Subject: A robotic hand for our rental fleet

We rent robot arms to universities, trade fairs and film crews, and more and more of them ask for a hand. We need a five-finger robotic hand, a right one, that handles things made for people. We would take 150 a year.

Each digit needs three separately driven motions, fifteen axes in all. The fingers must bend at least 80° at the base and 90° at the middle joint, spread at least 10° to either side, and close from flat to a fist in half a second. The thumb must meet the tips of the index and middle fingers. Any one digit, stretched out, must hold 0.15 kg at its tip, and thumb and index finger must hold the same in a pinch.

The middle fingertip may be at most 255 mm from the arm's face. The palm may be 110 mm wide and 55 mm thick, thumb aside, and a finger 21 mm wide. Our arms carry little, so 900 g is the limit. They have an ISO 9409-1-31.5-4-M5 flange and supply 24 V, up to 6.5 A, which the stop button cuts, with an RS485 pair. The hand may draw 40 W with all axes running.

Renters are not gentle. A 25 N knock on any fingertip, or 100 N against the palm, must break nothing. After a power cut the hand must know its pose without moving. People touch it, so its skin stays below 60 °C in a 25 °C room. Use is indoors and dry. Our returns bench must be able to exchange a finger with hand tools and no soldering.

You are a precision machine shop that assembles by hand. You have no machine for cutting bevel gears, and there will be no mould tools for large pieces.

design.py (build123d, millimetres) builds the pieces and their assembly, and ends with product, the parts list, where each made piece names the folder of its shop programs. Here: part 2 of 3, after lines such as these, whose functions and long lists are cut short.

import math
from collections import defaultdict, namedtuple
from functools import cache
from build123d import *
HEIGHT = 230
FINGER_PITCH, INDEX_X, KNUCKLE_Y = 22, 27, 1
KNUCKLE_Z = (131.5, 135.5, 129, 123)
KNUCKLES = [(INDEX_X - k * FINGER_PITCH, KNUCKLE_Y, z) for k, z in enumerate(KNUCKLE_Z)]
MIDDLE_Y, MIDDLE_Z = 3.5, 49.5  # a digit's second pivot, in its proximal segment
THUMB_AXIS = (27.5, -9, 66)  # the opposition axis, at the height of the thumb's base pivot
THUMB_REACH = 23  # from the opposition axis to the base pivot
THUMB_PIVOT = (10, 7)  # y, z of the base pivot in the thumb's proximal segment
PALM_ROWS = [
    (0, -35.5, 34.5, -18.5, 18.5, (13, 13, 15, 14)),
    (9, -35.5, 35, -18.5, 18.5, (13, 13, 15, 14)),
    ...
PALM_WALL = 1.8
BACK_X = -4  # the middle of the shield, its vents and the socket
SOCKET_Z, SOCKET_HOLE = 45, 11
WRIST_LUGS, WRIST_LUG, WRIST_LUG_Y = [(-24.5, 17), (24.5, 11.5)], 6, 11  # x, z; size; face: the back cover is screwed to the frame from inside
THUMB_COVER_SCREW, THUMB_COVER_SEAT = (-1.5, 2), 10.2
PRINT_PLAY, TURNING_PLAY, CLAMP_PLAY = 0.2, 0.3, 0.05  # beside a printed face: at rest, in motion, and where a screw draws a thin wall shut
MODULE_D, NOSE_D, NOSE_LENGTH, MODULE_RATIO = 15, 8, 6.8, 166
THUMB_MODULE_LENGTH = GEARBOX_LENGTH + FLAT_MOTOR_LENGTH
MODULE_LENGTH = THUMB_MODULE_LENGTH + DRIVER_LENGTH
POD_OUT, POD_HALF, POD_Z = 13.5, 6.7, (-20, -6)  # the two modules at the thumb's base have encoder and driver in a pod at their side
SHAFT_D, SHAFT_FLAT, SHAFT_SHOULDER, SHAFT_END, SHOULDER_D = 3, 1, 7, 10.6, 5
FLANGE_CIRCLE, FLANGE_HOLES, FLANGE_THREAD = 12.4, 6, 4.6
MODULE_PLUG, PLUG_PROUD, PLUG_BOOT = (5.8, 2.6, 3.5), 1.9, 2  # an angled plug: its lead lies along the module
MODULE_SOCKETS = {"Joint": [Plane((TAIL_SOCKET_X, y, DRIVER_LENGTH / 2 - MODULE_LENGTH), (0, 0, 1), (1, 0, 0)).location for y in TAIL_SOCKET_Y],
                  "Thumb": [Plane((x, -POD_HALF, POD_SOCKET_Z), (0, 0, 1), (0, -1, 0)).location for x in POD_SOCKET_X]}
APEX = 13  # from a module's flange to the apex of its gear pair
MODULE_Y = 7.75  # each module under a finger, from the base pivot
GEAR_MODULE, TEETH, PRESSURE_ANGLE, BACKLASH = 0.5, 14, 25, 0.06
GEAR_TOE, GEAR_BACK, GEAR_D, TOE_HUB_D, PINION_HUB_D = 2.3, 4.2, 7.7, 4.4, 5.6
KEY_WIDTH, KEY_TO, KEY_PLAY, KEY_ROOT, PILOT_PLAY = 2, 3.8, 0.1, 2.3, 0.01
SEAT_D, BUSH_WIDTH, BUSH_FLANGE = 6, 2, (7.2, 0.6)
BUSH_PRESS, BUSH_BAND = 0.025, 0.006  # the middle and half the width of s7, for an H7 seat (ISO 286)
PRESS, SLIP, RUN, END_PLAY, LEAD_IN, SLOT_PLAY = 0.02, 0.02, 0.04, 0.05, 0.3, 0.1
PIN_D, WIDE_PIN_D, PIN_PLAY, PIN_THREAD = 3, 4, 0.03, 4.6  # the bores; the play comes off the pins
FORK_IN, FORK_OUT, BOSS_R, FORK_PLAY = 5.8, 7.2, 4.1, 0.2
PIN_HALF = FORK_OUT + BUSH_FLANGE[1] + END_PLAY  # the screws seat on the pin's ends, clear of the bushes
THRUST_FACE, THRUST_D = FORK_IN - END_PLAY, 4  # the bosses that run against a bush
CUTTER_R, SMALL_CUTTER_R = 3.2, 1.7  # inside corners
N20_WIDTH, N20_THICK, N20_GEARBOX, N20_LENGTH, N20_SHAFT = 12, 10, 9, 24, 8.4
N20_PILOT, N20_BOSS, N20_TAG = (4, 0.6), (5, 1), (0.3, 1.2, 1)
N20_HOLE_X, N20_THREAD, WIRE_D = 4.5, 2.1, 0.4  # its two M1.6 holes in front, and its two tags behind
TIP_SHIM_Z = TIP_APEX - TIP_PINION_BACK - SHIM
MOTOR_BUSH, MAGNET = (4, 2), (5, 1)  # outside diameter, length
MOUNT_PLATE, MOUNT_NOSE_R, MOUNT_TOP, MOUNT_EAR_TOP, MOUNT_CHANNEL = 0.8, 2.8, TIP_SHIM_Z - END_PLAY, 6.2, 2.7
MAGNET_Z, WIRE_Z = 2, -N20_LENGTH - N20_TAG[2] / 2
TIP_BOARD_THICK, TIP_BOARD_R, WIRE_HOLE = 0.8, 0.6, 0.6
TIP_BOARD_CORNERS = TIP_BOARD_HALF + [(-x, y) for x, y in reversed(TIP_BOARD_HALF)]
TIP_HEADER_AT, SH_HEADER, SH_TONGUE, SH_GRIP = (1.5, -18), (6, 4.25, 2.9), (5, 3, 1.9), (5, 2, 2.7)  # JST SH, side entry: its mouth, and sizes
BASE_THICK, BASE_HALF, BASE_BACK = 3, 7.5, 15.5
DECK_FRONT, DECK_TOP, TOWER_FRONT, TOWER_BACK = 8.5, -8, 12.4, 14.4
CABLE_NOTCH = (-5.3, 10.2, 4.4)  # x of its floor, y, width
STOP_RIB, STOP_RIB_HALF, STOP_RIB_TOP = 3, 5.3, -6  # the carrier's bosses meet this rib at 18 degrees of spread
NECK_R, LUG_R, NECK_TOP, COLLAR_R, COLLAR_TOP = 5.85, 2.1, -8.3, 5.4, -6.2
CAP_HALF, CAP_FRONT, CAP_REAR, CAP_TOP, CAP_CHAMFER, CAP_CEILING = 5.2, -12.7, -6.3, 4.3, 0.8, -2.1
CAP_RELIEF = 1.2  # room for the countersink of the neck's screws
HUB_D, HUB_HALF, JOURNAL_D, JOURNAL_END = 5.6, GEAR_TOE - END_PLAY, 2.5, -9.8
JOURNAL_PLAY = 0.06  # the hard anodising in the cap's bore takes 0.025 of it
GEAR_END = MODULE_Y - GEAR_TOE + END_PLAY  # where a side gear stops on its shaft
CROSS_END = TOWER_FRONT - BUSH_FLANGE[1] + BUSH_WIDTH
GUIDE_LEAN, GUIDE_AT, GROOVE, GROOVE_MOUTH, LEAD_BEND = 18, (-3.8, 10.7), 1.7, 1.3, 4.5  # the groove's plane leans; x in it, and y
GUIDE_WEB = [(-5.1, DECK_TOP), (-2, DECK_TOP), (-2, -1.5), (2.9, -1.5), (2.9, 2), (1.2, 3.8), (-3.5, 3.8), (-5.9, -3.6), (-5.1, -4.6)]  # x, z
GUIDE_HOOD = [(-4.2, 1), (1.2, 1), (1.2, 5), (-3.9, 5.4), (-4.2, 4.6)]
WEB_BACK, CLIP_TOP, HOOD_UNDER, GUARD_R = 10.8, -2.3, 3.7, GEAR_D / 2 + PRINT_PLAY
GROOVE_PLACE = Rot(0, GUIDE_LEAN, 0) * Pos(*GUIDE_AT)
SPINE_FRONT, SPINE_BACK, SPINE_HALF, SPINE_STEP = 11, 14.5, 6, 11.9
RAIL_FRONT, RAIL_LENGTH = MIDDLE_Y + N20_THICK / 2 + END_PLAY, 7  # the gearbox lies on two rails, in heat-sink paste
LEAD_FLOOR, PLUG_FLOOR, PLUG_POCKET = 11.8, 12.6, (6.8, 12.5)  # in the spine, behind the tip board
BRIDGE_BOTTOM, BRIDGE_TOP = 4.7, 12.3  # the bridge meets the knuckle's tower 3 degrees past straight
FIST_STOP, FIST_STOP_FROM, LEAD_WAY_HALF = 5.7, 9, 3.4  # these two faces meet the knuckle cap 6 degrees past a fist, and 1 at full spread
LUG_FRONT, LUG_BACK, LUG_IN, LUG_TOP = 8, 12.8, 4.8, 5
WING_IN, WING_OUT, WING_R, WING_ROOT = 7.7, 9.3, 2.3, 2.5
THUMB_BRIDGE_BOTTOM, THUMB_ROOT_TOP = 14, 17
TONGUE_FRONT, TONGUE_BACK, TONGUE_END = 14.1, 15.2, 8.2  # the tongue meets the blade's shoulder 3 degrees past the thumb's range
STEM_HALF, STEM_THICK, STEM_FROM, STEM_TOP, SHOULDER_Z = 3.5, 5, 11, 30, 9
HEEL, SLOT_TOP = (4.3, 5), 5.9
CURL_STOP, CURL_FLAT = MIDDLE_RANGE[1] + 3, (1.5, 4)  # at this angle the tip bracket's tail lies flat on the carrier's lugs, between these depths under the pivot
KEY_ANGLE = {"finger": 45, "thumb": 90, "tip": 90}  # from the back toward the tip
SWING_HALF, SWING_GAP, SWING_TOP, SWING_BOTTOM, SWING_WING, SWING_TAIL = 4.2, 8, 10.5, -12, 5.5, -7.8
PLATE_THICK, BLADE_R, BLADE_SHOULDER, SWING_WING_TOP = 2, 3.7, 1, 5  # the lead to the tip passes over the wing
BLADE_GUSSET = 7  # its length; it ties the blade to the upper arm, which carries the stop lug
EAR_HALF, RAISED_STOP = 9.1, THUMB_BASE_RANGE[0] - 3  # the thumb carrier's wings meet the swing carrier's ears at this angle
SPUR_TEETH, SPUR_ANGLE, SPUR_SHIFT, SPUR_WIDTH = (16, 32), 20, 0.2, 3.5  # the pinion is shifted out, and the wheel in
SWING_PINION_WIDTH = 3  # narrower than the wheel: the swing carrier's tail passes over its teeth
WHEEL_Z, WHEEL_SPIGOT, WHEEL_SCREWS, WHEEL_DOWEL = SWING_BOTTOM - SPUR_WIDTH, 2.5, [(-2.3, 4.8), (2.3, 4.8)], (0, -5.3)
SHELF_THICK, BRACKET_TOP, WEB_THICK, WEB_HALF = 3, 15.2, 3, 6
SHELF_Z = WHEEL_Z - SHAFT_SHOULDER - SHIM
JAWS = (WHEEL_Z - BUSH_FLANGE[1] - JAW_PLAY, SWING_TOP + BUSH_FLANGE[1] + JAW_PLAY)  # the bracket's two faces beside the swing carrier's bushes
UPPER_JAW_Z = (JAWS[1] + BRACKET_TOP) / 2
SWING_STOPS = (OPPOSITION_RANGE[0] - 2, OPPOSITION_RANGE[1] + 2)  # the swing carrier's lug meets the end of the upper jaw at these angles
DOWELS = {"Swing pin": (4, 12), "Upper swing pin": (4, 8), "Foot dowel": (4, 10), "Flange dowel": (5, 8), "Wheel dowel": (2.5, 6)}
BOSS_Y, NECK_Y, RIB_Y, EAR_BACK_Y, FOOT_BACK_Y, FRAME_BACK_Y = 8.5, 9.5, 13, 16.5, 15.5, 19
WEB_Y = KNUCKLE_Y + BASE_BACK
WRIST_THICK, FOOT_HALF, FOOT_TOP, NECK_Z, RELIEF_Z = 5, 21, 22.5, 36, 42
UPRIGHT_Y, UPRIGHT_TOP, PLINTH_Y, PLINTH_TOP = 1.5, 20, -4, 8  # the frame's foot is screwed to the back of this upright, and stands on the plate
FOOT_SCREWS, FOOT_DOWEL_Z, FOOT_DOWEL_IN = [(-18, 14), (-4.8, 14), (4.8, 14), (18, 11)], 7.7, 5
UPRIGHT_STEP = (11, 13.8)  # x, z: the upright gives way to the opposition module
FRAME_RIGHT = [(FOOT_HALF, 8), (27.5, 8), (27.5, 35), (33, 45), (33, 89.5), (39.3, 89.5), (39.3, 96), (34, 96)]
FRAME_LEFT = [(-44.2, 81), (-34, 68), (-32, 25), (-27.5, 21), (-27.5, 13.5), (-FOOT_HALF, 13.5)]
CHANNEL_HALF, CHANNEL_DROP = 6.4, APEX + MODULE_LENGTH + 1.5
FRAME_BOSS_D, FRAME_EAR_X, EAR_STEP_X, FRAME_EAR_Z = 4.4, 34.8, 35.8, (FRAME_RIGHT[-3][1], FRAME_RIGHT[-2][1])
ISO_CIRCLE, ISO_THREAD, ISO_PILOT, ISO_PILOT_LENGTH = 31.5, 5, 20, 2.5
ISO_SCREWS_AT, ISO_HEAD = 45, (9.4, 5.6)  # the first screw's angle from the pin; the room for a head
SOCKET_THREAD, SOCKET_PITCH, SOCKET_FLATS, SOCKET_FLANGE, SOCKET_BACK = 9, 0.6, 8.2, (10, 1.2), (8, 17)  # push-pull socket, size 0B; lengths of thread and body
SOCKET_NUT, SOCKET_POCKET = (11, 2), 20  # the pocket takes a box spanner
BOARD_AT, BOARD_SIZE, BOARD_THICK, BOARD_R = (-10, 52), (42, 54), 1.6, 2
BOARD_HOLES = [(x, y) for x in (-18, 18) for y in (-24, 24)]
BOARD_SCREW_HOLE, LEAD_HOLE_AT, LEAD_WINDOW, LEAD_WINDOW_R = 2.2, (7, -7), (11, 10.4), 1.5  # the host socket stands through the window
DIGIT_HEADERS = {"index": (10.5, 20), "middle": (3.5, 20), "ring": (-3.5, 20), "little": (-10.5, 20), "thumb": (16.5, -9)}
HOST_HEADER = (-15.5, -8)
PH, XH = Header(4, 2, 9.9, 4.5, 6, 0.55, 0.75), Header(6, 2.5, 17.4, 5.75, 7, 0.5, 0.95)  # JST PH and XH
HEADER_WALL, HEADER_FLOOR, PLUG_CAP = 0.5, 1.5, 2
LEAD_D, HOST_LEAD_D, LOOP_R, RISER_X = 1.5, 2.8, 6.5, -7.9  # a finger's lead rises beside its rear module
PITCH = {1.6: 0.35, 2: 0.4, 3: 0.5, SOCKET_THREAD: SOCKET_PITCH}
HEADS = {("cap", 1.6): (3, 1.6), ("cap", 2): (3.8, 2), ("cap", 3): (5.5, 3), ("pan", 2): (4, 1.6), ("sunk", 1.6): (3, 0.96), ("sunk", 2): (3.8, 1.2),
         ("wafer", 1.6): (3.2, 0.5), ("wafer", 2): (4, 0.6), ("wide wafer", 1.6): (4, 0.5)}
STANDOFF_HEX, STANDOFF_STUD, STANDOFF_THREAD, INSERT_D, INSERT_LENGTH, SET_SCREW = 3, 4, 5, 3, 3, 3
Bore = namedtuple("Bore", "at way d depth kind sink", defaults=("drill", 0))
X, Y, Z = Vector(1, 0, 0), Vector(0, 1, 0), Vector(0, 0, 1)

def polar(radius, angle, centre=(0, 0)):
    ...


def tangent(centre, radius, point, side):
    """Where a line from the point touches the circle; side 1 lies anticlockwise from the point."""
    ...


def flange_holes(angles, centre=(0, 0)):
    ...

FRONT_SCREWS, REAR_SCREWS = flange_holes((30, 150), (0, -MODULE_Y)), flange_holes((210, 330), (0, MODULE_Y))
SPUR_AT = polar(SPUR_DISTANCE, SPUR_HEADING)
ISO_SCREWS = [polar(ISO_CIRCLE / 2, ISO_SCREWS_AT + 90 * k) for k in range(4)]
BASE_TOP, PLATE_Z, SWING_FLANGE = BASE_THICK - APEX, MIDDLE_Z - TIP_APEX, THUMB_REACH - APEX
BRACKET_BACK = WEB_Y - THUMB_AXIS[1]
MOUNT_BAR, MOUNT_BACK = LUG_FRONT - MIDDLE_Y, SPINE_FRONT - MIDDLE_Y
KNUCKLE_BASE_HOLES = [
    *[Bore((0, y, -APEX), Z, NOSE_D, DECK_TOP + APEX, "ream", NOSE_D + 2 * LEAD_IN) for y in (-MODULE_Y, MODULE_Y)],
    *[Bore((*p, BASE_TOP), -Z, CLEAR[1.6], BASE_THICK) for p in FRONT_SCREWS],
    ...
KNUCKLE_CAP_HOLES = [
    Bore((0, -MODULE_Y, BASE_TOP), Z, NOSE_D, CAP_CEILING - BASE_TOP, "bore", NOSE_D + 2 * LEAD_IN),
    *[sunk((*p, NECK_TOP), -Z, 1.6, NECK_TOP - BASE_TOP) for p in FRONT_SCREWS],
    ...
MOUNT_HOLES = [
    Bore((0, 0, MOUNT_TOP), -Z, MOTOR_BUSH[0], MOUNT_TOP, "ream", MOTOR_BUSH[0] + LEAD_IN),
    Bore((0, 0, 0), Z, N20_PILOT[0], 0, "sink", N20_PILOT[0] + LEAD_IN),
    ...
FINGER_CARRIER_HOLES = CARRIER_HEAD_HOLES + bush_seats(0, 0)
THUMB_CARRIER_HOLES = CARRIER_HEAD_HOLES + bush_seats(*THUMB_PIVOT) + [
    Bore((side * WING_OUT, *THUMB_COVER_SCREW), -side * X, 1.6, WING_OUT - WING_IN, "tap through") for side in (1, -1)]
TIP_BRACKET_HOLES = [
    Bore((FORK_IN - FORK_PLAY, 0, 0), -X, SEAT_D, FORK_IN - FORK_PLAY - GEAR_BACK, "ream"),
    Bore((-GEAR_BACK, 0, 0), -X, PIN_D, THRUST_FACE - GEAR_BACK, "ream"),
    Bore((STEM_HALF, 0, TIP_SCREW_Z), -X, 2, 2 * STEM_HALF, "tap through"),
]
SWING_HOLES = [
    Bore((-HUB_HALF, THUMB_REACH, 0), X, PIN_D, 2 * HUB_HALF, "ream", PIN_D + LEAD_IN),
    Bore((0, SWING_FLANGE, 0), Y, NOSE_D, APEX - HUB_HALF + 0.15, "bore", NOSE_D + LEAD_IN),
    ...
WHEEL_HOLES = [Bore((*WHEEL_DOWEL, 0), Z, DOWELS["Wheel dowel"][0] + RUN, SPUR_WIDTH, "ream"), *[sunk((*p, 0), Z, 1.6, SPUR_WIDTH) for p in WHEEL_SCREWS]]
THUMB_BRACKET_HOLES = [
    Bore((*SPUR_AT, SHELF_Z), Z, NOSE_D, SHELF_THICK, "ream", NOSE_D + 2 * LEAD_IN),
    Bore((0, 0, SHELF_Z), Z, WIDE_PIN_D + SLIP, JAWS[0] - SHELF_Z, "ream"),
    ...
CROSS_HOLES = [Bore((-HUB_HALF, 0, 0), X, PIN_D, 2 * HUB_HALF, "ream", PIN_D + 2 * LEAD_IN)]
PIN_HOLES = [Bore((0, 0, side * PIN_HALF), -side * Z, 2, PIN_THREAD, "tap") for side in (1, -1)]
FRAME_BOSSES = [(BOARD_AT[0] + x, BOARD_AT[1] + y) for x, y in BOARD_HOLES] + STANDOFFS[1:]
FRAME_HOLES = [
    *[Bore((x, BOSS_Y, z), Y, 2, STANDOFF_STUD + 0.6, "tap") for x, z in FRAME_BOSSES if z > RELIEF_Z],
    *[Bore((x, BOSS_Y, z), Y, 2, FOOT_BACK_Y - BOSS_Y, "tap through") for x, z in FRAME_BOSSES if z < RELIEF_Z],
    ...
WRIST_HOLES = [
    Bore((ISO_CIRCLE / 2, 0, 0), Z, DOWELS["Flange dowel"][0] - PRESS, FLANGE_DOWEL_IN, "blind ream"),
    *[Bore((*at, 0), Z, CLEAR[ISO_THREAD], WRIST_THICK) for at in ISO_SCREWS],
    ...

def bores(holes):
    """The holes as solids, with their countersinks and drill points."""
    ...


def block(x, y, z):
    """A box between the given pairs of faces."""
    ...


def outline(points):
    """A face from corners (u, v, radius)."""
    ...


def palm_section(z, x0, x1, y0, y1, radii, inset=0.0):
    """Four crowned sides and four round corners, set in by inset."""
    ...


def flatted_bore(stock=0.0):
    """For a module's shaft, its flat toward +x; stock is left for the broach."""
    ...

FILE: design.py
def spur_outline(teeth, shift):
    """Involute teeth as a hob leaves them, a tooth toward +x."""
    pitch, angle = GEAR_MODULE * teeth / 2, math.radians(SPUR_ANGLE)
    base, tip, root = pitch * math.cos(angle), pitch + (shift + 1) * GEAR_MODULE, pitch + (shift - 1.25) * GEAR_MODULE

    def point(radius, side, tooth):
        roll = math.acos(min(base / radius, 1))
        half = (math.pi / 2 + 2 * shift * math.tan(angle)) / teeth - BACKLASH / 4 / pitch + math.tan(angle) - angle - math.tan(roll) + roll
        return polar(radius, 360 * tooth / teeth + side * math.degrees(half))

    radii = [root + GEAR_MODULE / 4 + 2 * GEAR_MODULE * k / 4 for k in range(5)]
    edges = []
    for k in range(teeth):
        edges += [Edge.make_spline([point(r, -1, k) for r in radii]), Edge.make_three_point_arc(point(tip, -1, k), point(tip, 0, k), point(tip, 1, k)),
                  Edge.make_spline([point(r, 1, k) for r in reversed(radii)]), Edge.make_three_point_arc(point(radii[0], 1, k), point(root, 0, k + 0.5), point(radii[0], -1, k + 1))]
    return Face(Wire(edges))


def make_swing_pinion():
    with BuildPart() as gear:
        extrude(spur_outline(SPUR_TEETH[0], SPUR_SHIFT), amount=SWING_PINION_WIDTH, dir=Z)
        extrude(flatted_bore(), amount=SWING_PINION_WIDTH, mode=Mode.SUBTRACT)
    return gear.part


def make_swing_wheel():
    """Under the swing carrier: centred by its spigot, driving through a dowel, with the lower bush in its bore."""
    with BuildPart() as gear:
        extrude(spur_outline(SPUR_TEETH[1], -SPUR_SHIFT), amount=SPUR_WIDTH, dir=Z)
        Cylinder((SEAT_D - SLIP) / 2, SPUR_WIDTH + WHEEL_SPIGOT, align=(Align.CENTER, Align.CENTER, Align.MIN))
        add(bores([Bore((0, 0, 0), Z, SEAT_D, BUSH_WIDTH, "bore"), Bore((0, 0, 0), Z, WIDE_PIN_D + 0.2, SPUR_WIDTH + WHEEL_SPIGOT), *WHEEL_HOLES]), mode=Mode.SUBTRACT)
    return gear.part


def keyway(pivot, angle, out):
    """For the hinge gear's key, through the arm on the thumb's side."""
    with BuildPart() as slot:
        with BuildSketch(Plane.YZ.offset(GEAR_BACK)):
            with Locations(Pos(*pivot) * Rot(0, 0, angle)):
                Rectangle(KEY_TO, KEY_WIDTH, align=(Align.MIN, Align.CENTER))
        extrude(amount=out - GEAR_BACK)
    return slot.part


# ---------------------------------------------------------------- knuckle: the base pivot at the origin
def neck_outline():
    """The round neck under the cap, with a lug for each screw."""
    with BuildSketch() as neck:
        with Locations((0, -MODULE_Y)):
            Circle(NECK_R)
        with Locations((0, FRONT_SCREWS[0][1])):
            SlotCenterToCenter(2 * FRONT_SCREWS[0][0], 2 * LUG_R)
        fillet(neck.vertices().filter_by(lambda v: abs(math.hypot(v.X, v.Y + MODULE_Y) - NECK_R) < 0.01 and abs(v.Y + MODULE_Y) > 0.1), SMALL_CUTTER_R)
    return neck.sketch


def make_knuckle_base():
    notch_x, notch_y, notch_width = CABLE_NOTCH
    shoulder = (BASE_HALF, FRONT_SCREWS[0][1] - LUG_R / 2)
    flank = tangent((0, -MODULE_Y), NECK_R, shoulder, -1)
    with BuildPart() as base:
        with BuildSketch(Plane.XY.offset(-APEX)) as plan:
            add(outline([(*flank, 0), (*shoulder, 1), (BASE_HALF, BASE_BACK, 1), (-BASE_HALF, BASE_BACK, 1), (-shoulder[0], shoulder[1], 1), (-flank[0], flank[1], 0)]))
            with Locations((0, -MODULE_Y)):
                Circle(NECK_R)
            with Locations((notch_x, notch_y)):
                RectangleRounded(10, notch_width, SMALL_CUTTER_R, align=(Align.MAX, Align.CENTER), mode=Mode.SUBTRACT)
        extrude(amount=DECK_TOP + APEX)
        add(block((-10, 10), (-20, DECK_FRONT), (BASE_TOP, 0)), mode=Mode.SUBTRACT)
        add(block((-STOP_RIB_HALF, STOP_RIB_HALF), (-STOP_RIB / 2, STOP_RIB / 2), (BASE_TOP, STOP_RIB_TOP)))
        with BuildSketch(Plane.XZ.offset(-TOWER_BACK)):
            Circle(BOSS_R)
            Rectangle(2 * BOSS_R, -DECK_TOP, align=(Align.CENTER, Align.MAX))
        extrude(amount=TOWER_BACK - TOWER_FRONT)
        add(bores(KNUCKLE_BASE_HOLES), mode=Mode.SUBTRACT)
    return base.part


def make_knuckle_cap():
    with BuildPart() as cap:
        with BuildSketch(Plane.XY.offset(BASE_TOP)):
            add(neck_outline())
        extrude(amount=NECK_TOP - BASE_TOP)
        with BuildSketch(Plane.XY.offset(NECK_TOP)):
            with Locations((0, -MODULE_Y)):
                Circle(COLLAR_R)
            with Locations((0, -MODULE_Y - 2)):
                Rectangle(4 * COLLAR_R, 2 * COLLAR_R, align=(Align.CENTER, Align.MIN), mode=Mode.SUBTRACT)
        extrude(amount=COLLAR_TOP - NECK_TOP)
        with BuildSketch(Plane.XY.offset(NECK_TOP)) as plan:
            with Locations((0, CAP_FRONT)):
                Rectangle(2 * CAP_HALF, CAP_REAR - CAP_FRONT, align=(Align.CENTER, Align.MIN))
            chamfer(plan.vertices().group_by(Axis.Y)[0], CAP_CHAMFER)
            chamfer(plan.vertices().group_by(Axis.Y)[-1], CAP_RELIEF)
        extrude(amount=CAP_TOP - NECK_TOP)
        with BuildSketch(Plane.XZ.offset(GEAR_END)):  # the side gear runs against this boss
            Circle(THRUST_D / 2)
        extrude(amount=-CAP_REAR - GEAR_END)
        add(bores(KNUCKLE_CAP_HOLES), mode=Mode.SUBTRACT)
    return cap.part


def cross_profile(stock=0.0):
    """Radius and y along the cross shaft; stock is left on the journals for grinding. The side gears run on it hard on hard, greased for life."""
    front, shaft = (JOURNAL_D - JOURNAL_PLAY) / 2 + stock, (PIN_D - RUN) / 2 + stock
    return [(front - LEAD_IN, JOURNAL_END), (front, JOURNAL_END + LEAD_IN), (front, -GEAR_END), (shaft, -GEAR_END), (shaft, -HUB_HALF), (HUB_D / 2, -HUB_HALF),
            (HUB_D / 2, HUB_HALF), (shaft, HUB_HALF), (shaft, CROSS_END - LEAD_IN), (shaft - LEAD_IN, CROSS_END)]


def make_cross_shaft():
    with BuildPart() as cross:
        with BuildSketch():
            add(outline([(r, y, 0) for r, y in [(0, JOURNAL_END), *cross_profile(), (0, CROSS_END)]]))
        revolve(axis=Axis.Y)
        add([block((side * HUB_HALF, side * HUB_D), (-HUB_D, HUB_D), (-HUB_D, HUB_D)) for side in (1, -1)], mode=Mode.SUBTRACT)
        add(bores(CROSS_HOLES), mode=Mode.SUBTRACT)
    return cross.part


def bush_profile(nose=0.0):
    """Radius and z round a bush's outside, its flange standing on z = 0; a nose reaches on beyond the flange."""
    (flange, top), r, lead = BUSH_FLANGE, (SEAT_D + BUSH_PRESS) / 2, LEAD_IN / 2
    line = [(r - lead, top - BUSH_WIDTH), (r, top - BUSH_WIDTH + lead), (r, 0), (flange / 2, 0), (flange / 2, top)]
    return line + [(THRUST_D / 2, top), (THRUST_D / 2, top + nose)] * bool(nose)


def make_bush(bore=PIN_D, nose=0.0):
    line = bush_profile(nose)
    with BuildPart() as bush:
        with BuildSketch(Plane.XZ):
            add(outline([(r, z, 0) for r, z in [(bore / 2, line[0][1]), *line, (bore / 2, line[-1][1])]]))
        revolve(axis=Axis.Z)
        chamfer(bush.edges().filter_by(GeomType.CIRCLE).group_by(Axis.Z)[-1].sort_by(SortBy.RADIUS)[0], LEAD_IN / 2)
    return bush.part


WIDE_BORE, TOWER_NOSE = WIDE_PIN_D + PIN_PLAY, TOWER_FRONT - BUSH_FLANGE[1] - GEAR_END


def make_wide_bush():
    """Its bore is for a stock dowel, and for the thick end of a base pin."""
    return make_bush(WIDE_BORE)


def make_tower_bush():
    """Round the rear end of the cross shaft; the rear side gear runs against its nose."""
    return make_bush(PIN_D, TOWER_NOSE)


def pin_profile(stepped, stock=0.0):
    """Radius and z along a hinge pin. A base pin's shoulder bears on the hub, and so holds the hinge gear in mesh."""
    thin, lead = (PIN_D - PIN_PLAY) / 2 + stock, LEAD_IN / 2 + stock
    thick = WIDE_PIN_D / 2 + stock if stepped else thin
    return [(thick - lead, -PIN_HALF), (thick, lead - PIN_HALF), *[(thick, -HUB_HALF), (thin, -HUB_HALF)] * stepped, (thin, PIN_HALF - lead), (thin - lead, PIN_HALF)]


def make_hinge_pin(stepped=False):
    with BuildPart() as pin:
        with BuildSketch(Plane.XZ):
            add(outline([(r, z, 0) for r, z in [(0, -PIN_HALF), *pin_profile(stepped), (0, PIN_HALF)]]))
        revolve(axis=Axis.Z)
        add(bores(PIN_HOLES), mode=Mode.SUBTRACT)
    return pin.part


def make_base_pin():
    return make_hinge_pin(True)


def lead_groove():
    """Upward behind its narrow mouth, then open round the bend and along the hood."""
    with BuildPart() as groove:
        with BuildSketch():
            Circle(GROOVE / 2)
            Rectangle(GROOVE, GROOVE_MOUTH, align=(Align.MAX, Align.CENTER))
        extrude(amount=-APEX)
        with BuildSketch() as section:
            Circle(GROOVE / 2)
            Rectangle(GROOVE, LEAD_BEND, align=(Align.CENTER, Align.MIN))
        revolve(axis=Axis((0, -LEAD_BEND, 0), X), revolution_arc=90)
        extrude(Pos(0, -LEAD_BEND, LEAD_BEND) * Rot(90, 0, 0) * section.sketch, amount=APEX, dir=-Y)
    return GROOVE_PLACE * groove.part


def make_lead_guide():
    """It rides on the tower bush's nose, and is bonded to the deck and the tower."""
    past_gears, toe = GEAR_END + TURNING_PLAY, TURNING_PLAY - GEAR_TOE
    with BuildPart() as guide:
        for corners, front, back in ((GUIDE_WEB, DECK_FRONT, TOWER_FRONT), (GUIDE_HOOD, -GEAR_END, DECK_FRONT)):
            with BuildSketch(Plane.XZ.offset(-back)):
                add(outline([(x, z, 0) for x, z in corners]))
            extrude(amount=back - front)
        add([block((-10, 10), (WEB_BACK, TOWER_FRONT), (CLIP_TOP, 10)), block((-10, 10), (-10, past_gears), (0, HOOD_UNDER))], mode=Mode.SUBTRACT)
        add(bores([Bore((0, past_gears, 0), -Y, 2 * GUARD_R, APEX), Bore((0, 0, 0), Y, THRUST_D + PRINT_PLAY, APEX),
                   Bore((0, WEB_BACK, 0), Y, BUSH_FLANGE[0] + PRINT_PLAY, APEX)]), mode=Mode.SUBTRACT)
        with BuildSketch(Plane.XZ.offset(-MODULE_Y)):  # room for the rear pinion
            add(outline([(0, -APEX, 0), (GUARD_R, -APEX, 0), (GUARD_R, toe - 1, 0), (GUARD_R - 1.2, toe, 0), (0, toe, 0)]))
        revolve(axis=Axis((0, MODULE_Y, 0), Z), mode=Mode.SUBTRACT)
        add(lead_groove(), mode=Mode.SUBTRACT)
    return guide.part

# ---------------------------------------------------------------- drive of a tip: the gearmotor's face on z = 0, +y toward the digit's back
def make_motor_mount():
    """A plate for the gearmotor, a nose for the bush with a slot for the magnet, and a bar whose two ears lie between the carrier's lugs."""
    with BuildPart() as mount:
        with BuildSketch():
            add(outline([(-FORK_OUT, -MOUNT_NOSE_R, 2.5), (FORK_OUT, -MOUNT_NOSE_R, 2.5), (FORK_OUT, MOUNT_BACK, 0), (-FORK_OUT, MOUNT_BACK, 0)]))
        extrude(amount=MOUNT_PLATE)
        with BuildSketch():
            right = [(MOUNT_NOSE_R, -MOUNT_NOSE_R, 2.5), (MOUNT_NOSE_R, MOUNT_BAR, SMALL_CUTTER_R), (FORK_OUT, MOUNT_BAR, 0), (FORK_OUT, MOUNT_BACK, 0)]
            add(outline(right + [(-x, y, r) for x, y, r in reversed(right)]))
        extrude(amount=MOUNT_TOP)
        add(block((SLIP - LUG_IN, LUG_IN - SLIP), (MOUNT_BAR, MOUNT_BACK), (MOUNT_TOP, MOUNT_EAR_TOP)))
        add(block((-MOUNT_CHANNEL, MOUNT_CHANNEL), (N20_THICK / 2 - PRINT_PLAY, MOUNT_BACK), (0, MOUNT_TOP)), mode=Mode.SUBTRACT)
        add(block((-MOUNT_CHANNEL, MOUNT_CHANNEL), (0, MOUNT_BACK), (MOUNT_TOP, MOUNT_EAR_TOP)), mode=Mode.SUBTRACT)
        add(block((-MOUNT_NOSE_R, MOUNT_NOSE_R), (-MOUNT_NOSE_R, MOUNT_NOSE_R), (MOUNT_PLATE, MOUNT_TOP - MOTOR_BUSH[1])), mode=Mode.SUBTRACT)
        add(bores(MOUNT_HOLES), mode=Mode.SUBTRACT)
    return mount.part


def make_tip_board():
    with BuildPart() as board:
        with BuildSketch():
            add(outline([(x, y, TIP_BOARD_R) for x, y in TIP_BOARD_CORNERS]))
            with Locations((-N20_HOLE_X, WIRE_Z), (N20_HOLE_X, WIRE_Z)):
                Circle(WIRE_HOLE / 2, mode=Mode.SUBTRACT)
        extrude(amount=TIP_BOARD_THICK)
    return board.part


# ---------------------------------------------------------------- carriers: a spine behind the gearmotor, with a fork at each end
def carrier_head(spine_from):
    """Spine, rails, the seat of the motor mount, cover lugs and upper fork."""
    rail, lug, top = PLATE_Z - RAIL_LENGTH, PLATE_Z + MOUNT_TOP + SLOT_PLAY, MIDDLE_Z + LUG_TOP
    with BuildPart() as head:
        with BuildSketch(Plane.YZ):
            add(outline([(SPINE_FRONT, spine_from, 0), (SPINE_BACK, spine_from, 0), (SPINE_BACK, MIDDLE_Z - 6.5, 0), (LUG_BACK, MIDDLE_Z - 3, CUTTER_R), (LUG_BACK, top, 2.5),
                         (LUG_FRONT, top, 0), (LUG_FRONT, MIDDLE_Z + BOSS_R, 0), (MIDDLE_Y, MIDDLE_Z + BOSS_R, 0), (MIDDLE_Y, MIDDLE_Z - BOSS_R, 0), (LUG_FRONT, MIDDLE_Z - BOSS_R, 0),
                         (LUG_FRONT, lug, 0), (SPINE_FRONT, lug, 0), (SPINE_FRONT, PLATE_Z, 0), (RAIL_FRONT, PLATE_Z, 0), (RAIL_FRONT, rail, 0), (SPINE_FRONT, rail, 0)]))
            with Locations((MIDDLE_Y, MIDDLE_Z)):
                Circle(BOSS_R)
        extrude(amount=FORK_OUT, both=True)
        add(block((-FORK_IN, FORK_IN), (-10, LUG_FRONT), (lug, HEIGHT)), mode=Mode.SUBTRACT)
        add(block((-LUG_IN, LUG_IN), (-10, SPINE_FRONT), (rail, HEIGHT)), mode=Mode.SUBTRACT)
    return head.part


def plug_pocket():
    """In the spine, for the tip board's header and plug, and a shallower way to it for the lead."""
    mouth = PLATE_Z + TIP_HEADER_AT[1]
    with BuildPart() as pocket:
        with BuildSketch(Plane.XZ.offset(-PLUG_FLOOR)):
            with Locations((-TIP_HEADER_AT[0], mouth + (SH_HEADER[1] - SH_GRIP[1]) / 2)):
                RectangleRounded(*PLUG_POCKET, CUTTER_R)
        extrude(amount=PLUG_FLOOR - SPINE_FRONT)
        with BuildSketch(Plane.XZ.offset(-LEAD_FLOOR)):
            with Locations((0, mouth)):
                RectangleRounded(2 * LEAD_WAY_HALF, mouth, CUTTER_R, align=(Align.CENTER, Align.MAX))
        extrude(amount=LEAD_FLOOR - SPINE_FRONT)
    return pocket.part


def spine_steps(start):
    """The back corners of the spine give way to the cover's narrower back."""
    return [block((side * SPINE_HALF, side * 10), (SPINE_STEP, 20), (start, HEIGHT)) for side in (1, -1)]


def fork_gap(seat_top, bridge_bottom, floor, back=20):
    """The room between the lower arms: the gear's arm is thicker up to seat_top."""
    rise = math.sqrt(CUTTER_R ** 2 - (CUTTER_R - FORK_IN + GEAR_BACK) ** 2)
    with BuildPart() as gap:
        with BuildSketch(Plane.XZ.offset(-back)):
            add(outline([(-FORK_IN, -10, 0), (GEAR_BACK, -10, 0), (GEAR_BACK, bridge_bottom, CUTTER_R), (-FORK_IN, bridge_bottom, CUTTER_R)]))
        extrude(amount=30)
        with BuildSketch(Plane.XZ.offset(-floor)):
            add(outline([(-FORK_IN, -10, 0), (GEAR_BACK, -10, 0), (GEAR_BACK, seat_top + rise, 0), (FORK_IN, seat_top + rise, 0), (FORK_IN, PLATE_Z - 5, 0), (-FORK_IN, PLATE_Z - 5, 0)]))
            with Locations((FORK_IN - CUTTER_R, seat_top + rise)):
                Circle(CUTTER_R)
        extrude(amount=20)
    return gap.part


def make_finger_carrier():
    heel, knee = (SPINE_BACK - 1, BRIDGE_BOTTOM), (FIST_STOP - 0.5, FIST_STOP_FROM - 0.5)
    with BuildPart() as carrier:
        with BuildSketch(Plane.YZ):
            Circle(BOSS_R)
            add(outline([(*tangent((0, 0), BOSS_R, heel, -1), 0), (*heel, 0), (SPINE_BACK, BRIDGE_BOTTOM + 1, 0), (SPINE_BACK, BRIDGE_TOP, 0), (knee[0], BRIDGE_TOP, 0),
                         (*knee, CUTTER_R), (*tangent((0, 0), BOSS_R, knee, 1), 0)]))
        extrude(amount=FORK_OUT, both=True)
        add(fork_gap(BRIDGE_BOTTOM, BRIDGE_BOTTOM, FIST_STOP), mode=Mode.SUBTRACT)
        with BuildSketch(Plane.XZ.offset(-LEAD_FLOOR)):  # the way of the lead, between the two stop faces
            add(outline([(-FORK_IN, -10, 0), (GEAR_BACK, -10, 0), (GEAR_BACK, FIST_STOP_FROM, CUTTER_R), (-FORK_IN, FIST_STOP_FROM, CUTTER_R)]))
            Rectangle(2 * LEAD_WAY_HALF, 4 * BRIDGE_TOP)
        extrude(amount=LEAD_FLOOR, mode=Mode.SUBTRACT)
        add(carrier_head(BRIDGE_TOP))
        add(plug_pocket(), mode=Mode.SUBTRACT)
        add(spine_steps(0), mode=Mode.SUBTRACT)
        add(bores(FINGER_CARRIER_HOLES), mode=Mode.SUBTRACT)
        add(keyway((0, 0), KEY_ANGLE["finger"], FORK_OUT), mode=Mode.SUBTRACT)
    return carrier.part


def make_thumb_carrier():
    y, z = THUMB_PIVOT
    corner, knee = (WING_ROOT, BRIDGE_TOP), (y - BOSS_R - 0.5, z - 2.5)
    throat, heel = (WING_ROOT - SMALL_CUTTER_R, knee[1]), (TONGUE_BACK, TONGUE_END - 0.5)
    with BuildPart() as carrier:
        with BuildSketch(Plane.YZ):
            with Locations(THUMB_PIVOT):
                Circle(BOSS_R)
            Polygon(heel, (TONGUE_BACK, THUMB_BRIDGE_BOTTOM), (SPINE_BACK, THUMB_ROOT_TOP), (SPINE_FRONT, THUMB_ROOT_TOP), (SPINE_FRONT, BRIDGE_TOP), corner, (WING_ROOT, knee[1]),
                    tangent(THUMB_PIVOT, BOSS_R, (WING_ROOT, knee[1]), 1), tangent(THUMB_PIVOT, BOSS_R, heel, -1), align=None)
        extrude(amount=FORK_OUT, both=True)
        with BuildSketch(Plane.YZ):  # the wings take the screws at the cover's root
            with Locations(THUMB_COVER_SCREW):
                Circle(WING_R)
            add(outline([(knee[0], BRIDGE_TOP, 0), (*corner, 0), (*tangent(THUMB_COVER_SCREW, WING_R, corner, 1), 0), (*tangent(THUMB_COVER_SCREW, WING_R, throat, -1), 0),
                         (*throat, SMALL_CUTTER_R), (WING_ROOT, knee[1], 0), (knee[0], knee[1] + 1, 0)]))
        extrude(amount=WING_OUT, both=True)
        add(block((-WING_IN, WING_IN), (-10, WING_ROOT), (-10, PLATE_Z - 5)), mode=Mode.SUBTRACT)
        add(fork_gap(z + BRIDGE_BOTTOM, THUMB_BRIDGE_BOTTOM, SPINE_FRONT, TONGUE_FRONT), mode=Mode.SUBTRACT)
        add(block((-FORK_IN, GEAR_BACK), (y, 20), (0, TONGUE_END)), mode=Mode.SUBTRACT)
        add(carrier_head(THUMB_ROOT_TOP))
        add(plug_pocket(), mode=Mode.SUBTRACT)
        add(spine_steps(THUMB_ROOT_TOP), mode=Mode.SUBTRACT)
        add(bores(THUMB_CARRIER_HOLES), mode=Mode.SUBTRACT)
        add(keyway(THUMB_PIVOT, KEY_ANGLE["thumb"], FORK_OUT), mode=Mode.SUBTRACT)
    return carrier.part


def make_tip_bracket():
    half, out = STEM_THICK / 2, FORK_IN - FORK_PLAY
    upper, lower = [(LUG_FRONT - MIDDLE_Y, -depth) for depth in CURL_FLAT]
    with BuildPart() as bracket:
        with BuildSketch(Plane.YZ):
            Circle(BOSS_R)
            Polygon(tangent((0, 0), BOSS_R, HEEL, -1), HEEL, (half, STEM_FROM), (half, STEM_TOP - 1), (half - 1, STEM_TOP), (1 - half, STEM_TOP), (-half, STEM_TOP - 1),
                    (-half, SHOULDER_Z), tangent((0, 0), BOSS_R, (-half, SHOULDER_Z), 1), align=None)
            Polygon(tangent((0, 0), BOSS_R, lower, -1), lower, upper, tangent((0, 0), BOSS_R, upper, 1), rotation=-CURL_STOP, align=None)  # the tail
        extrude(amount=out, both=True)
        add([block((side * STEM_HALF, side * out), (-10, 10), (SHOULDER_Z, STEM_TOP)) for side in (1, -1)], mode=Mode.SUBTRACT)
        add(block((-GEAR_BACK, GEAR_BACK), (-10, 10), (-10, SLOT_TOP)), mode=Mode.SUBTRACT)
        with BuildSketch(Plane.YZ.offset(-THRUST_FACE)):
            Circle(THRUST_D / 2)
        extrude(amount=THRUST_FACE - out)
        add(bores(TIP_BRACKET_HOLES), mode=Mode.SUBTRACT)
        add(keyway((0, 0), KEY_ANGLE["tip"], out), mode=Mode.SUBTRACT)
    return bracket.part


# ---------------------------------------------------------------- thumb base: the opposition axis along z
EAR_TOP = (Rot(-RAISED_STOP, 0, 0) * Pos(0, THUMB_COVER_SCREW[0] - THUMB_PIVOT[0], THUMB_COVER_SCREW[1] - THUMB_PIVOT[1])).position.Z - WING_R


def make_swing_carrier():
    """Holds the thumb's base module; +y points out of the palm."""
    face, pivot = SWING_FLANGE + PLATE_THICK, (THUMB_REACH, 0)
    shoulder, root = THUMB_REACH + BLADE_SHOULDER, THUMB_PIVOT[0] - TONGUE_FRONT
    with BuildPart() as carrier:
        add(block((-SWING_HALF, SWING_HALF), (-SWING_HALF, face), (SWING_BOTTOM, SWING_TOP)))
        add(block((-SWING_HALF, SWING_HALF), (-SWING_HALF, SWING_FLANGE), (-SWING_GAP, SWING_GAP)), mode=Mode.SUBTRACT)
        add(block((-SWING_HALF, SWING_HALF), (SWING_TAIL, 0), (SWING_BOTTOM, -SWING_GAP)))
        add(block((-MODULE_D / 2, MODULE_D / 2), (SWING_FLANGE, face), (-SWING_WING, SWING_WING_TOP)))
        add(block((-EAR_HALF, EAR_HALF), (SWING_FLANGE, face), (-SWING_WING, EAR_TOP)))
        with BuildSketch(Plane.YZ):
            with Locations(pivot):
                Circle(BLADE_R)
            Polygon((face, -SWING_WING), (shoulder, -SWING_WING), (shoulder, root), (shoulder + SMALL_CUTTER_R, root + SMALL_CUTTER_R),
                    tangent(pivot, BLADE_R, (shoulder, SWING_WING), -1), (shoulder, SWING_WING), (face, SWING_WING), align=None)
            with Locations((shoulder + SMALL_CUTTER_R, root)):
                Circle(SMALL_CUTTER_R, mode=Mode.SUBTRACT)
            add(outline([(face, 0, 0), (THUMB_REACH, 0, 0), (THUMB_REACH, SWING_WING, 0), (face + BLADE_GUSSET, SWING_WING, CUTTER_R), (face, SWING_TOP, 0)]))
        extrude(amount=HUB_HALF, both=True)
        with BuildSketch(Plane.XY.offset(SWING_TOP)):  # the stop lug: at either end of the swing, one flank lies flat on the upper jaw
            Rectangle(2 * SWING_HALF, SWING_FLANGE, align=(Align.CENTER, Align.MIN))
            for yaw in SWING_STOPS:
                Rectangle(2 * THUMB_REACH, 2 * BOSS_R, rotation=-yaw, mode=Mode.SUBTRACT)
        extrude(amount=UPPER_JAW_Z - SWING_TOP)
        add(bores(SWING_HOLES), mode=Mode.SUBTRACT)
    return carrier.part


def make_thumb_bracket():
    """Two jaws for the swing pins and a shelf for the opposition module, on a web that is screwed to the frame; +y points to the back."""
    web, shelf, top = BRACKET_BACK - WEB_THICK, SHELF_Z + SHELF_THICK, BRACKET_TOP
    root, rim = (-WEB_HALF, web - CUTTER_R), MODULE_D / 2 + 0.5
    with BuildPart() as bracket:
        with BuildSketch(Plane.YZ):
            add(outline([(-BOSS_R, SHELF_Z, 0), (BRACKET_BACK, SHELF_Z, 0), (BRACKET_BACK, top, 0), (-BOSS_R, top, 0), (-BOSS_R, JAWS[1], 0),
                         (web, JAWS[1], CUTTER_R), (web, shelf, CUTTER_R), (BOSS_R, shelf, CUTTER_R), (BOSS_R, JAWS[0], 0), (-BOSS_R, JAWS[0], 0)]))
        extrude(amount=WEB_HALF, both=True)
        add([block((side * BOSS_R, side * WEB_HALF), (-10, root[1]), (SHELF_Z, JAWS[0])) for side in (1, -1)], mode=Mode.SUBTRACT)
        with BuildSketch(Plane.XY.offset(SHELF_Z)):
            with Locations(SPUR_AT):
                Circle(rim)
            add(outline([(-BOSS_R, -BOSS_R, 0), (0, -BOSS_R, 0), (0, root[1], 0), (*root, 0), (*tangent(SPUR_AT, rim, root, 1), 0), (*tangent(SPUR_AT, rim, (-BOSS_R, -BOSS_R), -1), 0)]))
        extrude(amount=SHELF_THICK)
        add(bores(THUMB_BRACKET_HOLES), mode=Mode.SUBTRACT)
    return bracket.part


# ---------------------------------------------------------------- frame, wrist plate and board
def frame_outline():
    """Stepped along the top, one step for each finger; the foot has a slot for its dowel, and an arch over each rear flange screw."""
    sides = [FRAME_RIGHT[-1][0]] + [x - FINGER_PITCH / 2 for x, _, _ in KNUCKLES[:-1]] + [FRAME_LEFT[0][0]]
    top = [(x, z + DECK_TOP) for k, z in enumerate(KNUCKLE_Z) for x in sides[k:k + 2]]
    slot = DOWELS["Foot dowel"][0] + RUN
    with BuildSketch() as plate:
        add(outline([(FOOT_HALF, WRIST_THICK, 0)] + [(x, z, SMALL_CUTTER_R) for x, z in FRAME_RIGHT + top + FRAME_LEFT] + [(-FOOT_HALF, WRIST_THICK, 0)]))
        with Locations(*[(x, WRIST_THICK) for x, y in ISO_SCREWS if y > 0]):
            RectangleRounded(ISO_HEAD[0], 2 * ISO_HEAD[1] + 1, SMALL_CUTTER_R, mode=Mode.SUBTRACT)
        with Locations((0, WRIST_THICK)):
            SlotCenterToCenter(2 * (FOOT_DOWEL_Z - WRIST_THICK + LEAD_IN), slot, rotation=90, mode=Mode.SUBTRACT)
    return plate.sketch


def socket_section(play=0.0):
    """The host socket's thread with its two flats, which keep it from turning."""
    with BuildSketch() as section:
        Circle((SOCKET_THREAD + play) / 2)
        Rectangle(SOCKET_FLATS + play, 2 * SOCKET_THREAD, mode=Mode.INTERSECT)
    return section.sketch


def make_palm_frame():
    """Solid from the knuckles to the foot: it also leads the heat of ten modules to the arm."""
    x0, _, z0 = THUMB_AXIS
    with BuildPart() as frame:
        with BuildSketch(Plane.XZ.offset(-FRAME_BACK_Y)):
            add(frame_outline())
        extrude(amount=FRAME_BACK_Y - BOSS_Y)
        for floor, above in ((NECK_Y, FOOT_TOP), (RIB_Y, NECK_Z), (WEB_Y, None)):
            with BuildSketch(Plane.XZ.offset(-floor)):
                if above:
                    with Locations((0, above)):
                        Rectangle(HEIGHT, HEIGHT, align=(Align.CENTER, Align.MIN))
                else:
                    for k, (x, _, z) in enumerate(KNUCKLES):  # a ledge for each knuckle base, and a channel for its modules
                        outward = FINGER_PITCH / 2 * ((k == 0) - (k == len(KNUCKLES) - 1))
                        for half, drop in ((FINGER_PITCH / 2 + SLOT_PLAY, APEX), (CHANNEL_HALF, CHANNEL_DROP)):
                            with Locations((x + outward, z - drop)):
                                RectangleRounded(2 * (half + abs(outward)), 2 * CHANNEL_DROP, SMALL_CUTTER_R, align=(Align.CENTER, Align.MIN))
                    with Locations((x0 - WEB_HALF - 2, z0 + SHELF_Z)):
                        RectangleRounded(4 * WEB_HALF, BRACKET_TOP - SHELF_Z + SLOT_PLAY, SMALL_CUTTER_R, align=Align.MIN)
                    with Locations((BACK_X, SOCKET_Z)):
                        Circle(SOCKET_POCKET / 2)
                with Locations(*FRAME_BOSSES):
                    Circle(FRAME_BOSS_D / 2, mode=Mode.SUBTRACT)
                with Locations((FRAME_EAR_X, FRAME_EAR_Z[0])):
                    Rectangle(10, FRAME_EAR_Z[1] - FRAME_EAR_Z[0], align=Align.MIN, mode=Mode.SUBTRACT)
            extrude(amount=10, mode=Mode.SUBTRACT)
        with BuildSketch(Plane.XZ.offset(-FRAME_BACK_Y)):
            with Locations((BACK_X, SOCKET_Z)):
                add(socket_section(SLOT_PLAY))
        extrude(amount=FRAME_BACK_Y - WEB_Y, mode=Mode.SUBTRACT)
        add(block((-60, 60), (FOOT_BACK_Y, 30), (0, NECK_Z - 3)), mode=Mode.SUBTRACT)
        with BuildSketch(Plane.XZ.offset(-WRIST_LUG_Y)):  # the back cover's lugs lie behind these two ears
            with Locations((-FOOT_HALF - 10, FOOT_TOP - 1), (FOOT_HALF + 10, FOOT_TOP - 1)):
                RectangleRounded(20, 2 * FOOT_TOP, SMALL_CUTTER_R, align=(Align.CENTER, Align.MAX))
        extrude(amount=-10, mode=Mode.SUBTRACT)
        add(block((EAR_STEP_X, 60), (EAR_BACK_Y, 30), (0, HEIGHT)), mode=Mode.SUBTRACT)
        add(bores(FRAME_HOLES), mode=Mode.SUBTRACT)
    return frame.part


def make_wrist_plate():
    with BuildPart() as plate:
        extrude(palm_section(*PALM_ROWS[0], PALM_WALL + 0.3), amount=WRIST_THICK, dir=Z)
        for front, top in ((PLINTH_Y, PLINTH_TOP), (UPRIGHT_Y, UPRIGHT_TOP)):
            with BuildSketch(Plane.XY.offset(WRIST_THICK)):
                with Locations((0, front)):
                    Rectangle(2 * FOOT_HALF, BOSS_Y - front, align=(Align.CENTER, Align.MIN))
                with Locations(*ISO_SCREWS):
                    Circle(ISO_HEAD[0] / 2, mode=Mode.SUBTRACT)
            extrude(amount=top - WRIST_THICK)
        add(block((UPRIGHT_STEP[0], FOOT_HALF), (UPRIGHT_Y, BOSS_Y), (UPRIGHT_STEP[1], UPRIGHT_TOP)), mode=Mode.SUBTRACT)
        with BuildSketch():
            Circle((ISO_PILOT - SLIP) / 2)
        extrude(amount=-ISO_PILOT_LENGTH)
        chamfer(plate.faces().sort_by(Axis.Z)[0].edges(), LEAD_IN)
        add(bores(WRIST_HOLES), mode=Mode.SUBTRACT)
    return plate.part


HEADERS = [(at, PH) for at in DIGIT_HEADERS.values()] + [(HOST_HEADER, XH)]


def pin_row(header):
    return [(k - (header.pins - 1) / 2) * header.pitch for k in range(header.pins)]


def make_main_board():
    with BuildPart() as board:
        with BuildSketch():
            RectangleRounded(*BOARD_SIZE, BOARD_R)
            with Locations(*BOARD_HOLES):
                Circle(BOARD_SCREW_HOLE / 2, mode=Mode.SUBTRACT)
            with Locations(LEAD_HOLE_AT):
                RectangleRounded(*LEAD_WINDOW, LEAD_WINDOW_R, mode=Mode.SUBTRACT)
            for (x, y), header in HEADERS:
                with Locations(*[(x, y + along) for along in pin_row(header)]):
                    Circle(header.hole / 2, mode=Mode.SUBTRACT)
        extrude(amount=BOARD_THICK)
    return board.part


# ---------------------------------------------------------------- bought parts
FLANGE_ANGLES = [30 + 360 * k / FLANGE_HOLES for k in range(FLANGE_HOLES)]


def make_module_case(kind="Joint"):
    """The flange on z = 0, the output toward +z."""
    length = MODULE_LENGTH if kind == "Joint" else THUMB_MODULE_LENGTH
    with BuildPart() as case:
        Cylinder(MODULE_D / 2, length, align=(Align.CENTER, Align.CENTER, Align.MAX))
        Cylinder((NOSE_D - SLIP) / 2, NOSE_LENGTH, align=(Align.CENTER, Align.CENTER, Align.MIN))
        chamfer([case.edges().filter_by(GeomType.CIRCLE).sort_by(Axis.Z)[k] for k in (0, -1)], LEAD_IN)
        add(bores([Bore((0, 0, 0), Z, SHOULDER_D + RUN, NOSE_LENGTH)] + [Bore((*p, 0), -Z, 1.6, FLANGE_THREAD) for p in flange_holes(FLANGE_ANGLES)]), mode=Mode.SUBTRACT)
        if kind == "Thumb":
            add(block((0, POD_OUT), (-POD_HALF, POD_HALF), POD_Z))
        with Locations(*MODULE_SOCKETS[kind]):
            Box(*MODULE_PLUG[:2], 2 * MODULE_PLUG[2], mode=Mode.SUBTRACT)
    return case.part


def make_module_output():
    with BuildPart() as output:
        add(bores([Bore((0, 0, 0), Z, SHOULDER_D, SHAFT_SHOULDER), Bore((0, 0, 0), Z, SHAFT_D - SLIP, SHAFT_END)]))
        chamfer(output.edges().sort_by(Axis.Z)[-1], LEAD_IN)
        add(block((SHAFT_FLAT, SHAFT_D), (-SHAFT_D, SHAFT_D), (SHAFT_SHOULDER, SHAFT_END)), mode=Mode.SUBTRACT)
    return output.part


def make_module_plug():
    """The socket's mouth on z = 0, the lead toward +x."""
    length, width, depth = MODULE_PLUG
    with BuildPart() as plug:
        with Locations((0, 0, -depth)):
            Box(length + 2 * PRESS, width + 2 * PRESS, depth + PLUG_PROUD, align=(Align.CENTER, Align.CENTER, Align.MIN))
        add(bores([Bore((length / 2, 0, PLUG_PROUD / 2), X, LEAD_D + 0.2, PLUG_BOOT)]))
    return plug.part


def make_gearmotor_case():
    with BuildPart() as case:
        with BuildSketch():
            Circle(N20_WIDTH / 2)
            Rectangle(2 * N20_WIDTH, N20_THICK, mode=Mode.INTERSECT)
        extrude(amount=-N20_LENGTH)
        with BuildSketch():
            RectangleRounded(N20_WIDTH, N20_THICK, LEAD_IN)
        extrude(amount=-N20_GEARBOX)
        add(bores([Bore((0, 0, 0), Z, N20_PILOT[0] - RUN, N20_PILOT[1]), Bore((0, 0, -N20_LENGTH), -Z, *N20_BOSS)]))
        with Locations((-N20_HOLE_X, 0, WIRE_Z), (N20_HOLE_X, 0, WIRE_Z)):
            Box(*N20_TAG)
        add(bores([Bore((0, 0, 0), Z, SHAFT_D + SLIP, N20_PILOT[1])] + [Bore((side * N20_HOLE_X, 0, 0), -Z, 1.6, N20_THREAD) for side in (1, -1)]), mode=Mode.SUBTRACT)
    return case.part


def make_gearmotor_output():
    with BuildPart() as output:
        add(bores([Bore((0, 0, 0), Z, SHAFT_D - SLIP, N20_SHAFT)]))
        chamfer(output.edges().sort_by(Axis.Z)[-1], LEAD_IN)
        add(block((SHAFT_FLAT, SHAFT_D), (-SHAFT_D, SHAFT_D), (TIP_SHIM_Z, N20_SHAFT)), mode=Mode.SUBTRACT)
    return output.part


def make_ring(bore, d, length):
    """A shim, a plain bush or a ring magnet."""
    with BuildPart() as ring:
        with BuildSketch():
            Circle(d / 2)
            Circle(bore / 2, mode=Mode.SUBTRACT)
        extrude(amount=length)
    return ring.part


def make_tip_header():
    """Its mouth on y = 0, open toward -y."""
    with BuildPart() as shroud:
        with Locations((0, 0, SH_HEADER[2] / 2)):
            Box(*SH_HEADER, align=(Align.CENTER, Align.MIN, Align.CENTER))
            Box(*SH_TONGUE, align=(Align.CENTER, Align.MIN, Align.CENTER), mode=Mode.SUBTRACT)
    return shroud.part


def make_tip_plug():
    width, depth, height = SH_TONGUE
    with BuildPart() as plug:
        with Locations((0, 0, SH_HEADER[2] / 2)):
            Box(*SH_GRIP, align=(Align.CENTER, Align.MAX, Align.CENTER))
            Box(width, depth, height + 2 * PRESS, align=(Align.CENTER, Align.MIN, Align.CENTER))
    return plug.part


def make_screw(head, d, length):
    across, high = HEADS[head, d]
    r, tip = d / 2, 0.6 * PITCH[d]
    top = ([(r, r - across / 2, 0), (across / 2, 0, 0), (0, 0, 0)] if head == "sunk"
           else [(r, 0, 0), (across / 2, 0, 0), (across / 2, high, 0.15 if head == "cap" else high / 2), (0, high, 0)])
    with BuildPart() as screw:
        with BuildSketch(Plane.XZ):
            add(outline([(0, -length, 0), (r - tip, -length, 0), (r, tip - length, 0), *top]))
        revolve(axis=Axis.Z)
        with BuildSketch(Plane.XY.offset(top[-1][1])):
            if head == "cap":
                RegularPolygon(max(d - 0.5, 1.5) / 2, 6, major_radius=False)
            else:
                Rectangle(d, d / 4)
                Rectangle(d / 4, d)
        extrude(amount=-0.55 * high, mode=Mode.SUBTRACT)
    return screw.part

def make_set_screw():
    with BuildPart() as screw:
        Cylinder(1, SET_SCREW, align=(Align.CENTER, Align.CENTER, Align.MAX))
        chamfer(screw.edges().sort_by(Axis.Z)[0], 0.25)
        with BuildSketch():
            RegularPolygon(0.45, 6, major_radius=False)
        extrude(amount=-1.2, mode=Mode.SUBTRACT)
    return screw.part


def make_dowel(d, length):
    with BuildPart() as dowel:
        Cylinder(d / 2, length, align=(Align.CENTER, Align.CENTER, Align.MIN))
        chamfer(dowel.edges().filter_by(GeomType.CIRCLE), LEAD_IN)
    return dowel.part


def make_standoff(length):
    with BuildPart() as standoff:
        with BuildSketch():
            RegularPolygon(STANDOFF_HEX / 2, 6, major_radius=False)
        extrude(amount=length)
        add(bores([Bore((0, 0, 0), -Z, 2, STANDOFF_STUD)]))
        add(bores([Bore((0, 0, length), -Z, 2, STANDOFF_THREAD)]), mode=Mode.SUBTRACT)
    return standoff.part


def make_insert():
    with BuildPart() as insert:
        with BuildSketch():
            Circle(INSERT_D / 2)
            Circle(1, mode=Mode.SUBTRACT)
        extrude(amount=-INSERT_LENGTH)
    return insert.part


def make_host_socket():
    """Put in from the back: its flange bears on z = 0, its mouth looks to +z."""
    thread_length, length = SOCKET_BACK
    with BuildPart() as socket:
        extrude(socket_section(), amount=-thread_length)
        add(bores([Bore((0, 0, 0), Z, *SOCKET_FLANGE), Bore((0, 0, 0), -Z, SOCKET_FLATS - 0.2, length)]))
        with BuildSketch(Plane.XY.offset(SOCKET_FLANGE[1])):
            Circle(3.5)
        extrude(amount=-thread_length, mode=Mode.SUBTRACT)
        with BuildSketch(Plane.XY.offset(SOCKET_FLANGE[1] - thread_length)):
            with PolarLocations(1.4, 4, start_angle=45):
                Circle(0.35)
        extrude(amount=-4, mode=Mode.SUBTRACT)
    return socket.part


def make_socket_nut():
    with BuildPart() as nut:
        with BuildSketch():
            RegularPolygon(SOCKET_NUT[0] / 2, 6, major_radius=False)
            Circle(SOCKET_THREAD / 2, mode=Mode.SUBTRACT)
        extrude(amount=SOCKET_NUT[1])
    return nut.part


def make_header(header):
    """A shrouded header, its pins along y."""
    with BuildPart() as shroud:
        with Locations((header.offset, 0, 0)):
            Box(header.width, header.length, header.height, align=(Align.CENTER, Align.CENTER, Align.MIN))
            with Locations((0, 0, HEADER_FLOOR)):
                Box(header.width - 2 * HEADER_WALL, header.length - 2 * HEADER_WALL, header.height, align=(Align.CENTER, Align.CENTER, Align.MIN), mode=Mode.SUBTRACT)
        add(bores([Bore((0, y, 0), -Z, header.hole - 0.1, 3.2) for y in pin_row(header)]))
    return shroud.part


def make_plug(header):
    with BuildPart() as plug:
        with Locations((header.offset, 0, header.height)):
            Box(header.width, header.length, PLUG_CAP, align=(Align.CENTER, Align.CENTER, Align.MIN))
            Box(header.width - 2 * (HEADER_WALL - PRESS), header.length - 2 * (HEADER_WALL - PRESS), header.height - HEADER_FLOOR, align=(Align.CENTER, Align.CENTER, Align.MAX))
    return plug.part


# ---------------------------------------------------------------- putting it together
SCREWS = {
    "Hinge screw, thread lock": ("pan", 2, 4), "Palm screw, thread lock": ("pan", 2, 4), "Board screw, thread lock": ("pan", 2, 4), "Back screw, thread lock": ("wafer", 2, 4),
    "Thumb cover screw, thread lock": ("wide wafer", 1.6, 2.5), "Thumb tip screw, thread lock": ("pan", 2, 6), "Ear screw, thread lock": ("wafer", 1.6, 3), "Grease screw, thread lock": ("cap", 1.6, 2),
    "Module screw, thread lock": ("cap", 1.6, 6), "Flange screw, thread lock": ("sunk", 1.6, 6), "Neck screw, thread lock": ("sunk", 1.6, 8),
    "Knuckle screw, thread lock": ("cap", 2, 5), "Frame screw, thread lock": ("sunk", 2, 5), "Foot screw, thread lock": ("cap", 3, 12), "Wrist screw, thread lock": ("cap", 2, 5),
    "Motor screw, thread lock": ("wafer", 1.6, 2.5), "Strap screw, thread lock": ("wide wafer", 1.6, 3),
}
SCREW_KINDS = {
    "cap": ("ISO4762", "8.8", "zinc steel"), "sunk": ("countersunk screw ISO 7046-2", "8.8", "zinc steel"), "pan": ("ISO7045", "", "stainless steel"),
    "wafer": ("wafer head screw", "", "stainless steel"), "wide wafer": ("wide wafer head screw", "", "stainless steel"),
}
Drive = namedtuple("Drive", "case output pinion outlets group")
places, bodies = defaultdict(list), defaultdict(list, palm=[])
joins, joints, couples, followers, drives, tools, cables, order = ([] for _ in range(8))
HAND = Pos(0, 0, ISO_PILOT_LENGTH) * Rot(0, 0, -90)  # as it stands on its spigot: the thumb's side toward -y, the palm toward -x
THUMB_ASIDE = {"thumb opposition": 30, "thumb base": 40}  # out of the way of the index finger and the palm
BOARD = HAND * Pos(BOARD_AT[0], BOSS_Y, BOARD_AT[1]) * Rot(90, 0, 0)


def point(frame, at=(0, 0, 0)):
    return [round(v, 4) for v in (frame * Pos(at)).position]


def direction(frame, way):
    return [round(v, 6) for v in (frame * Pos(way)).position - frame.position]


def facing(frame, at, way):
    return frame * Plane(at, z_dir=way).location


def put(name, place, body):
    """Notes one more copy of a piece, and gives its name."""
    places[name].append(place)
    bodies[body].append(f"{name}-{len(places[name])}")
    return bodies[body][-1]


def step(copies, frame, way, travel):
    return {"put": copies, "from": direction(frame, way), "travel": travel}


def screws(name, frame, seats, way, body):
    """Screws with their heads toward way, and the step that puts them in."""
    return step([put(name, facing(frame, at, way), body) for at in seats], frame, way, SCREWS[name][2] + 4)


def pressed(name, frame, at, way, housing, body):
    """A bush or dowel, pressed in from way on the bench."""
    joins.append([put(name, facing(frame, at, way), body), housing, "press"])
    return step(joins[-1][:1], frame, way, 12)


def hinge(name, on, moves, frame, way, limits=None, stands=0, after=None):
    joints.append({"name": name, "type": "hinge", "on": on, "moves": moves, "at": point(frame), "axis": direction(frame, way)})
    if limits:
        joints[-1]["range"] = [limit - stands for limit in limits]
    if after:
        joints[-1]["after"] = after


def keyed(frame, key):
    """The place of a hinge gear."""
    return frame * Plane((0, 0, 0), x_dir=(0, *polar(1, KEY_ANGLE[key])), z_dir=X).location


def meshing(gear, axis, stage=1):
    """The place of the bevel gear that meshes with this one and turns stage times as fast, on an axis through its apex."""
    mate = Plane(gear)
    turn = Vector(axis).get_signed_angle(mate.x_dir, mate.z_dir)
    return Plane(mate.origin, x_dir=mate.z_dir, z_dir=axis).location * Rot(0, 0, 180 / TEETH - stage * turn)
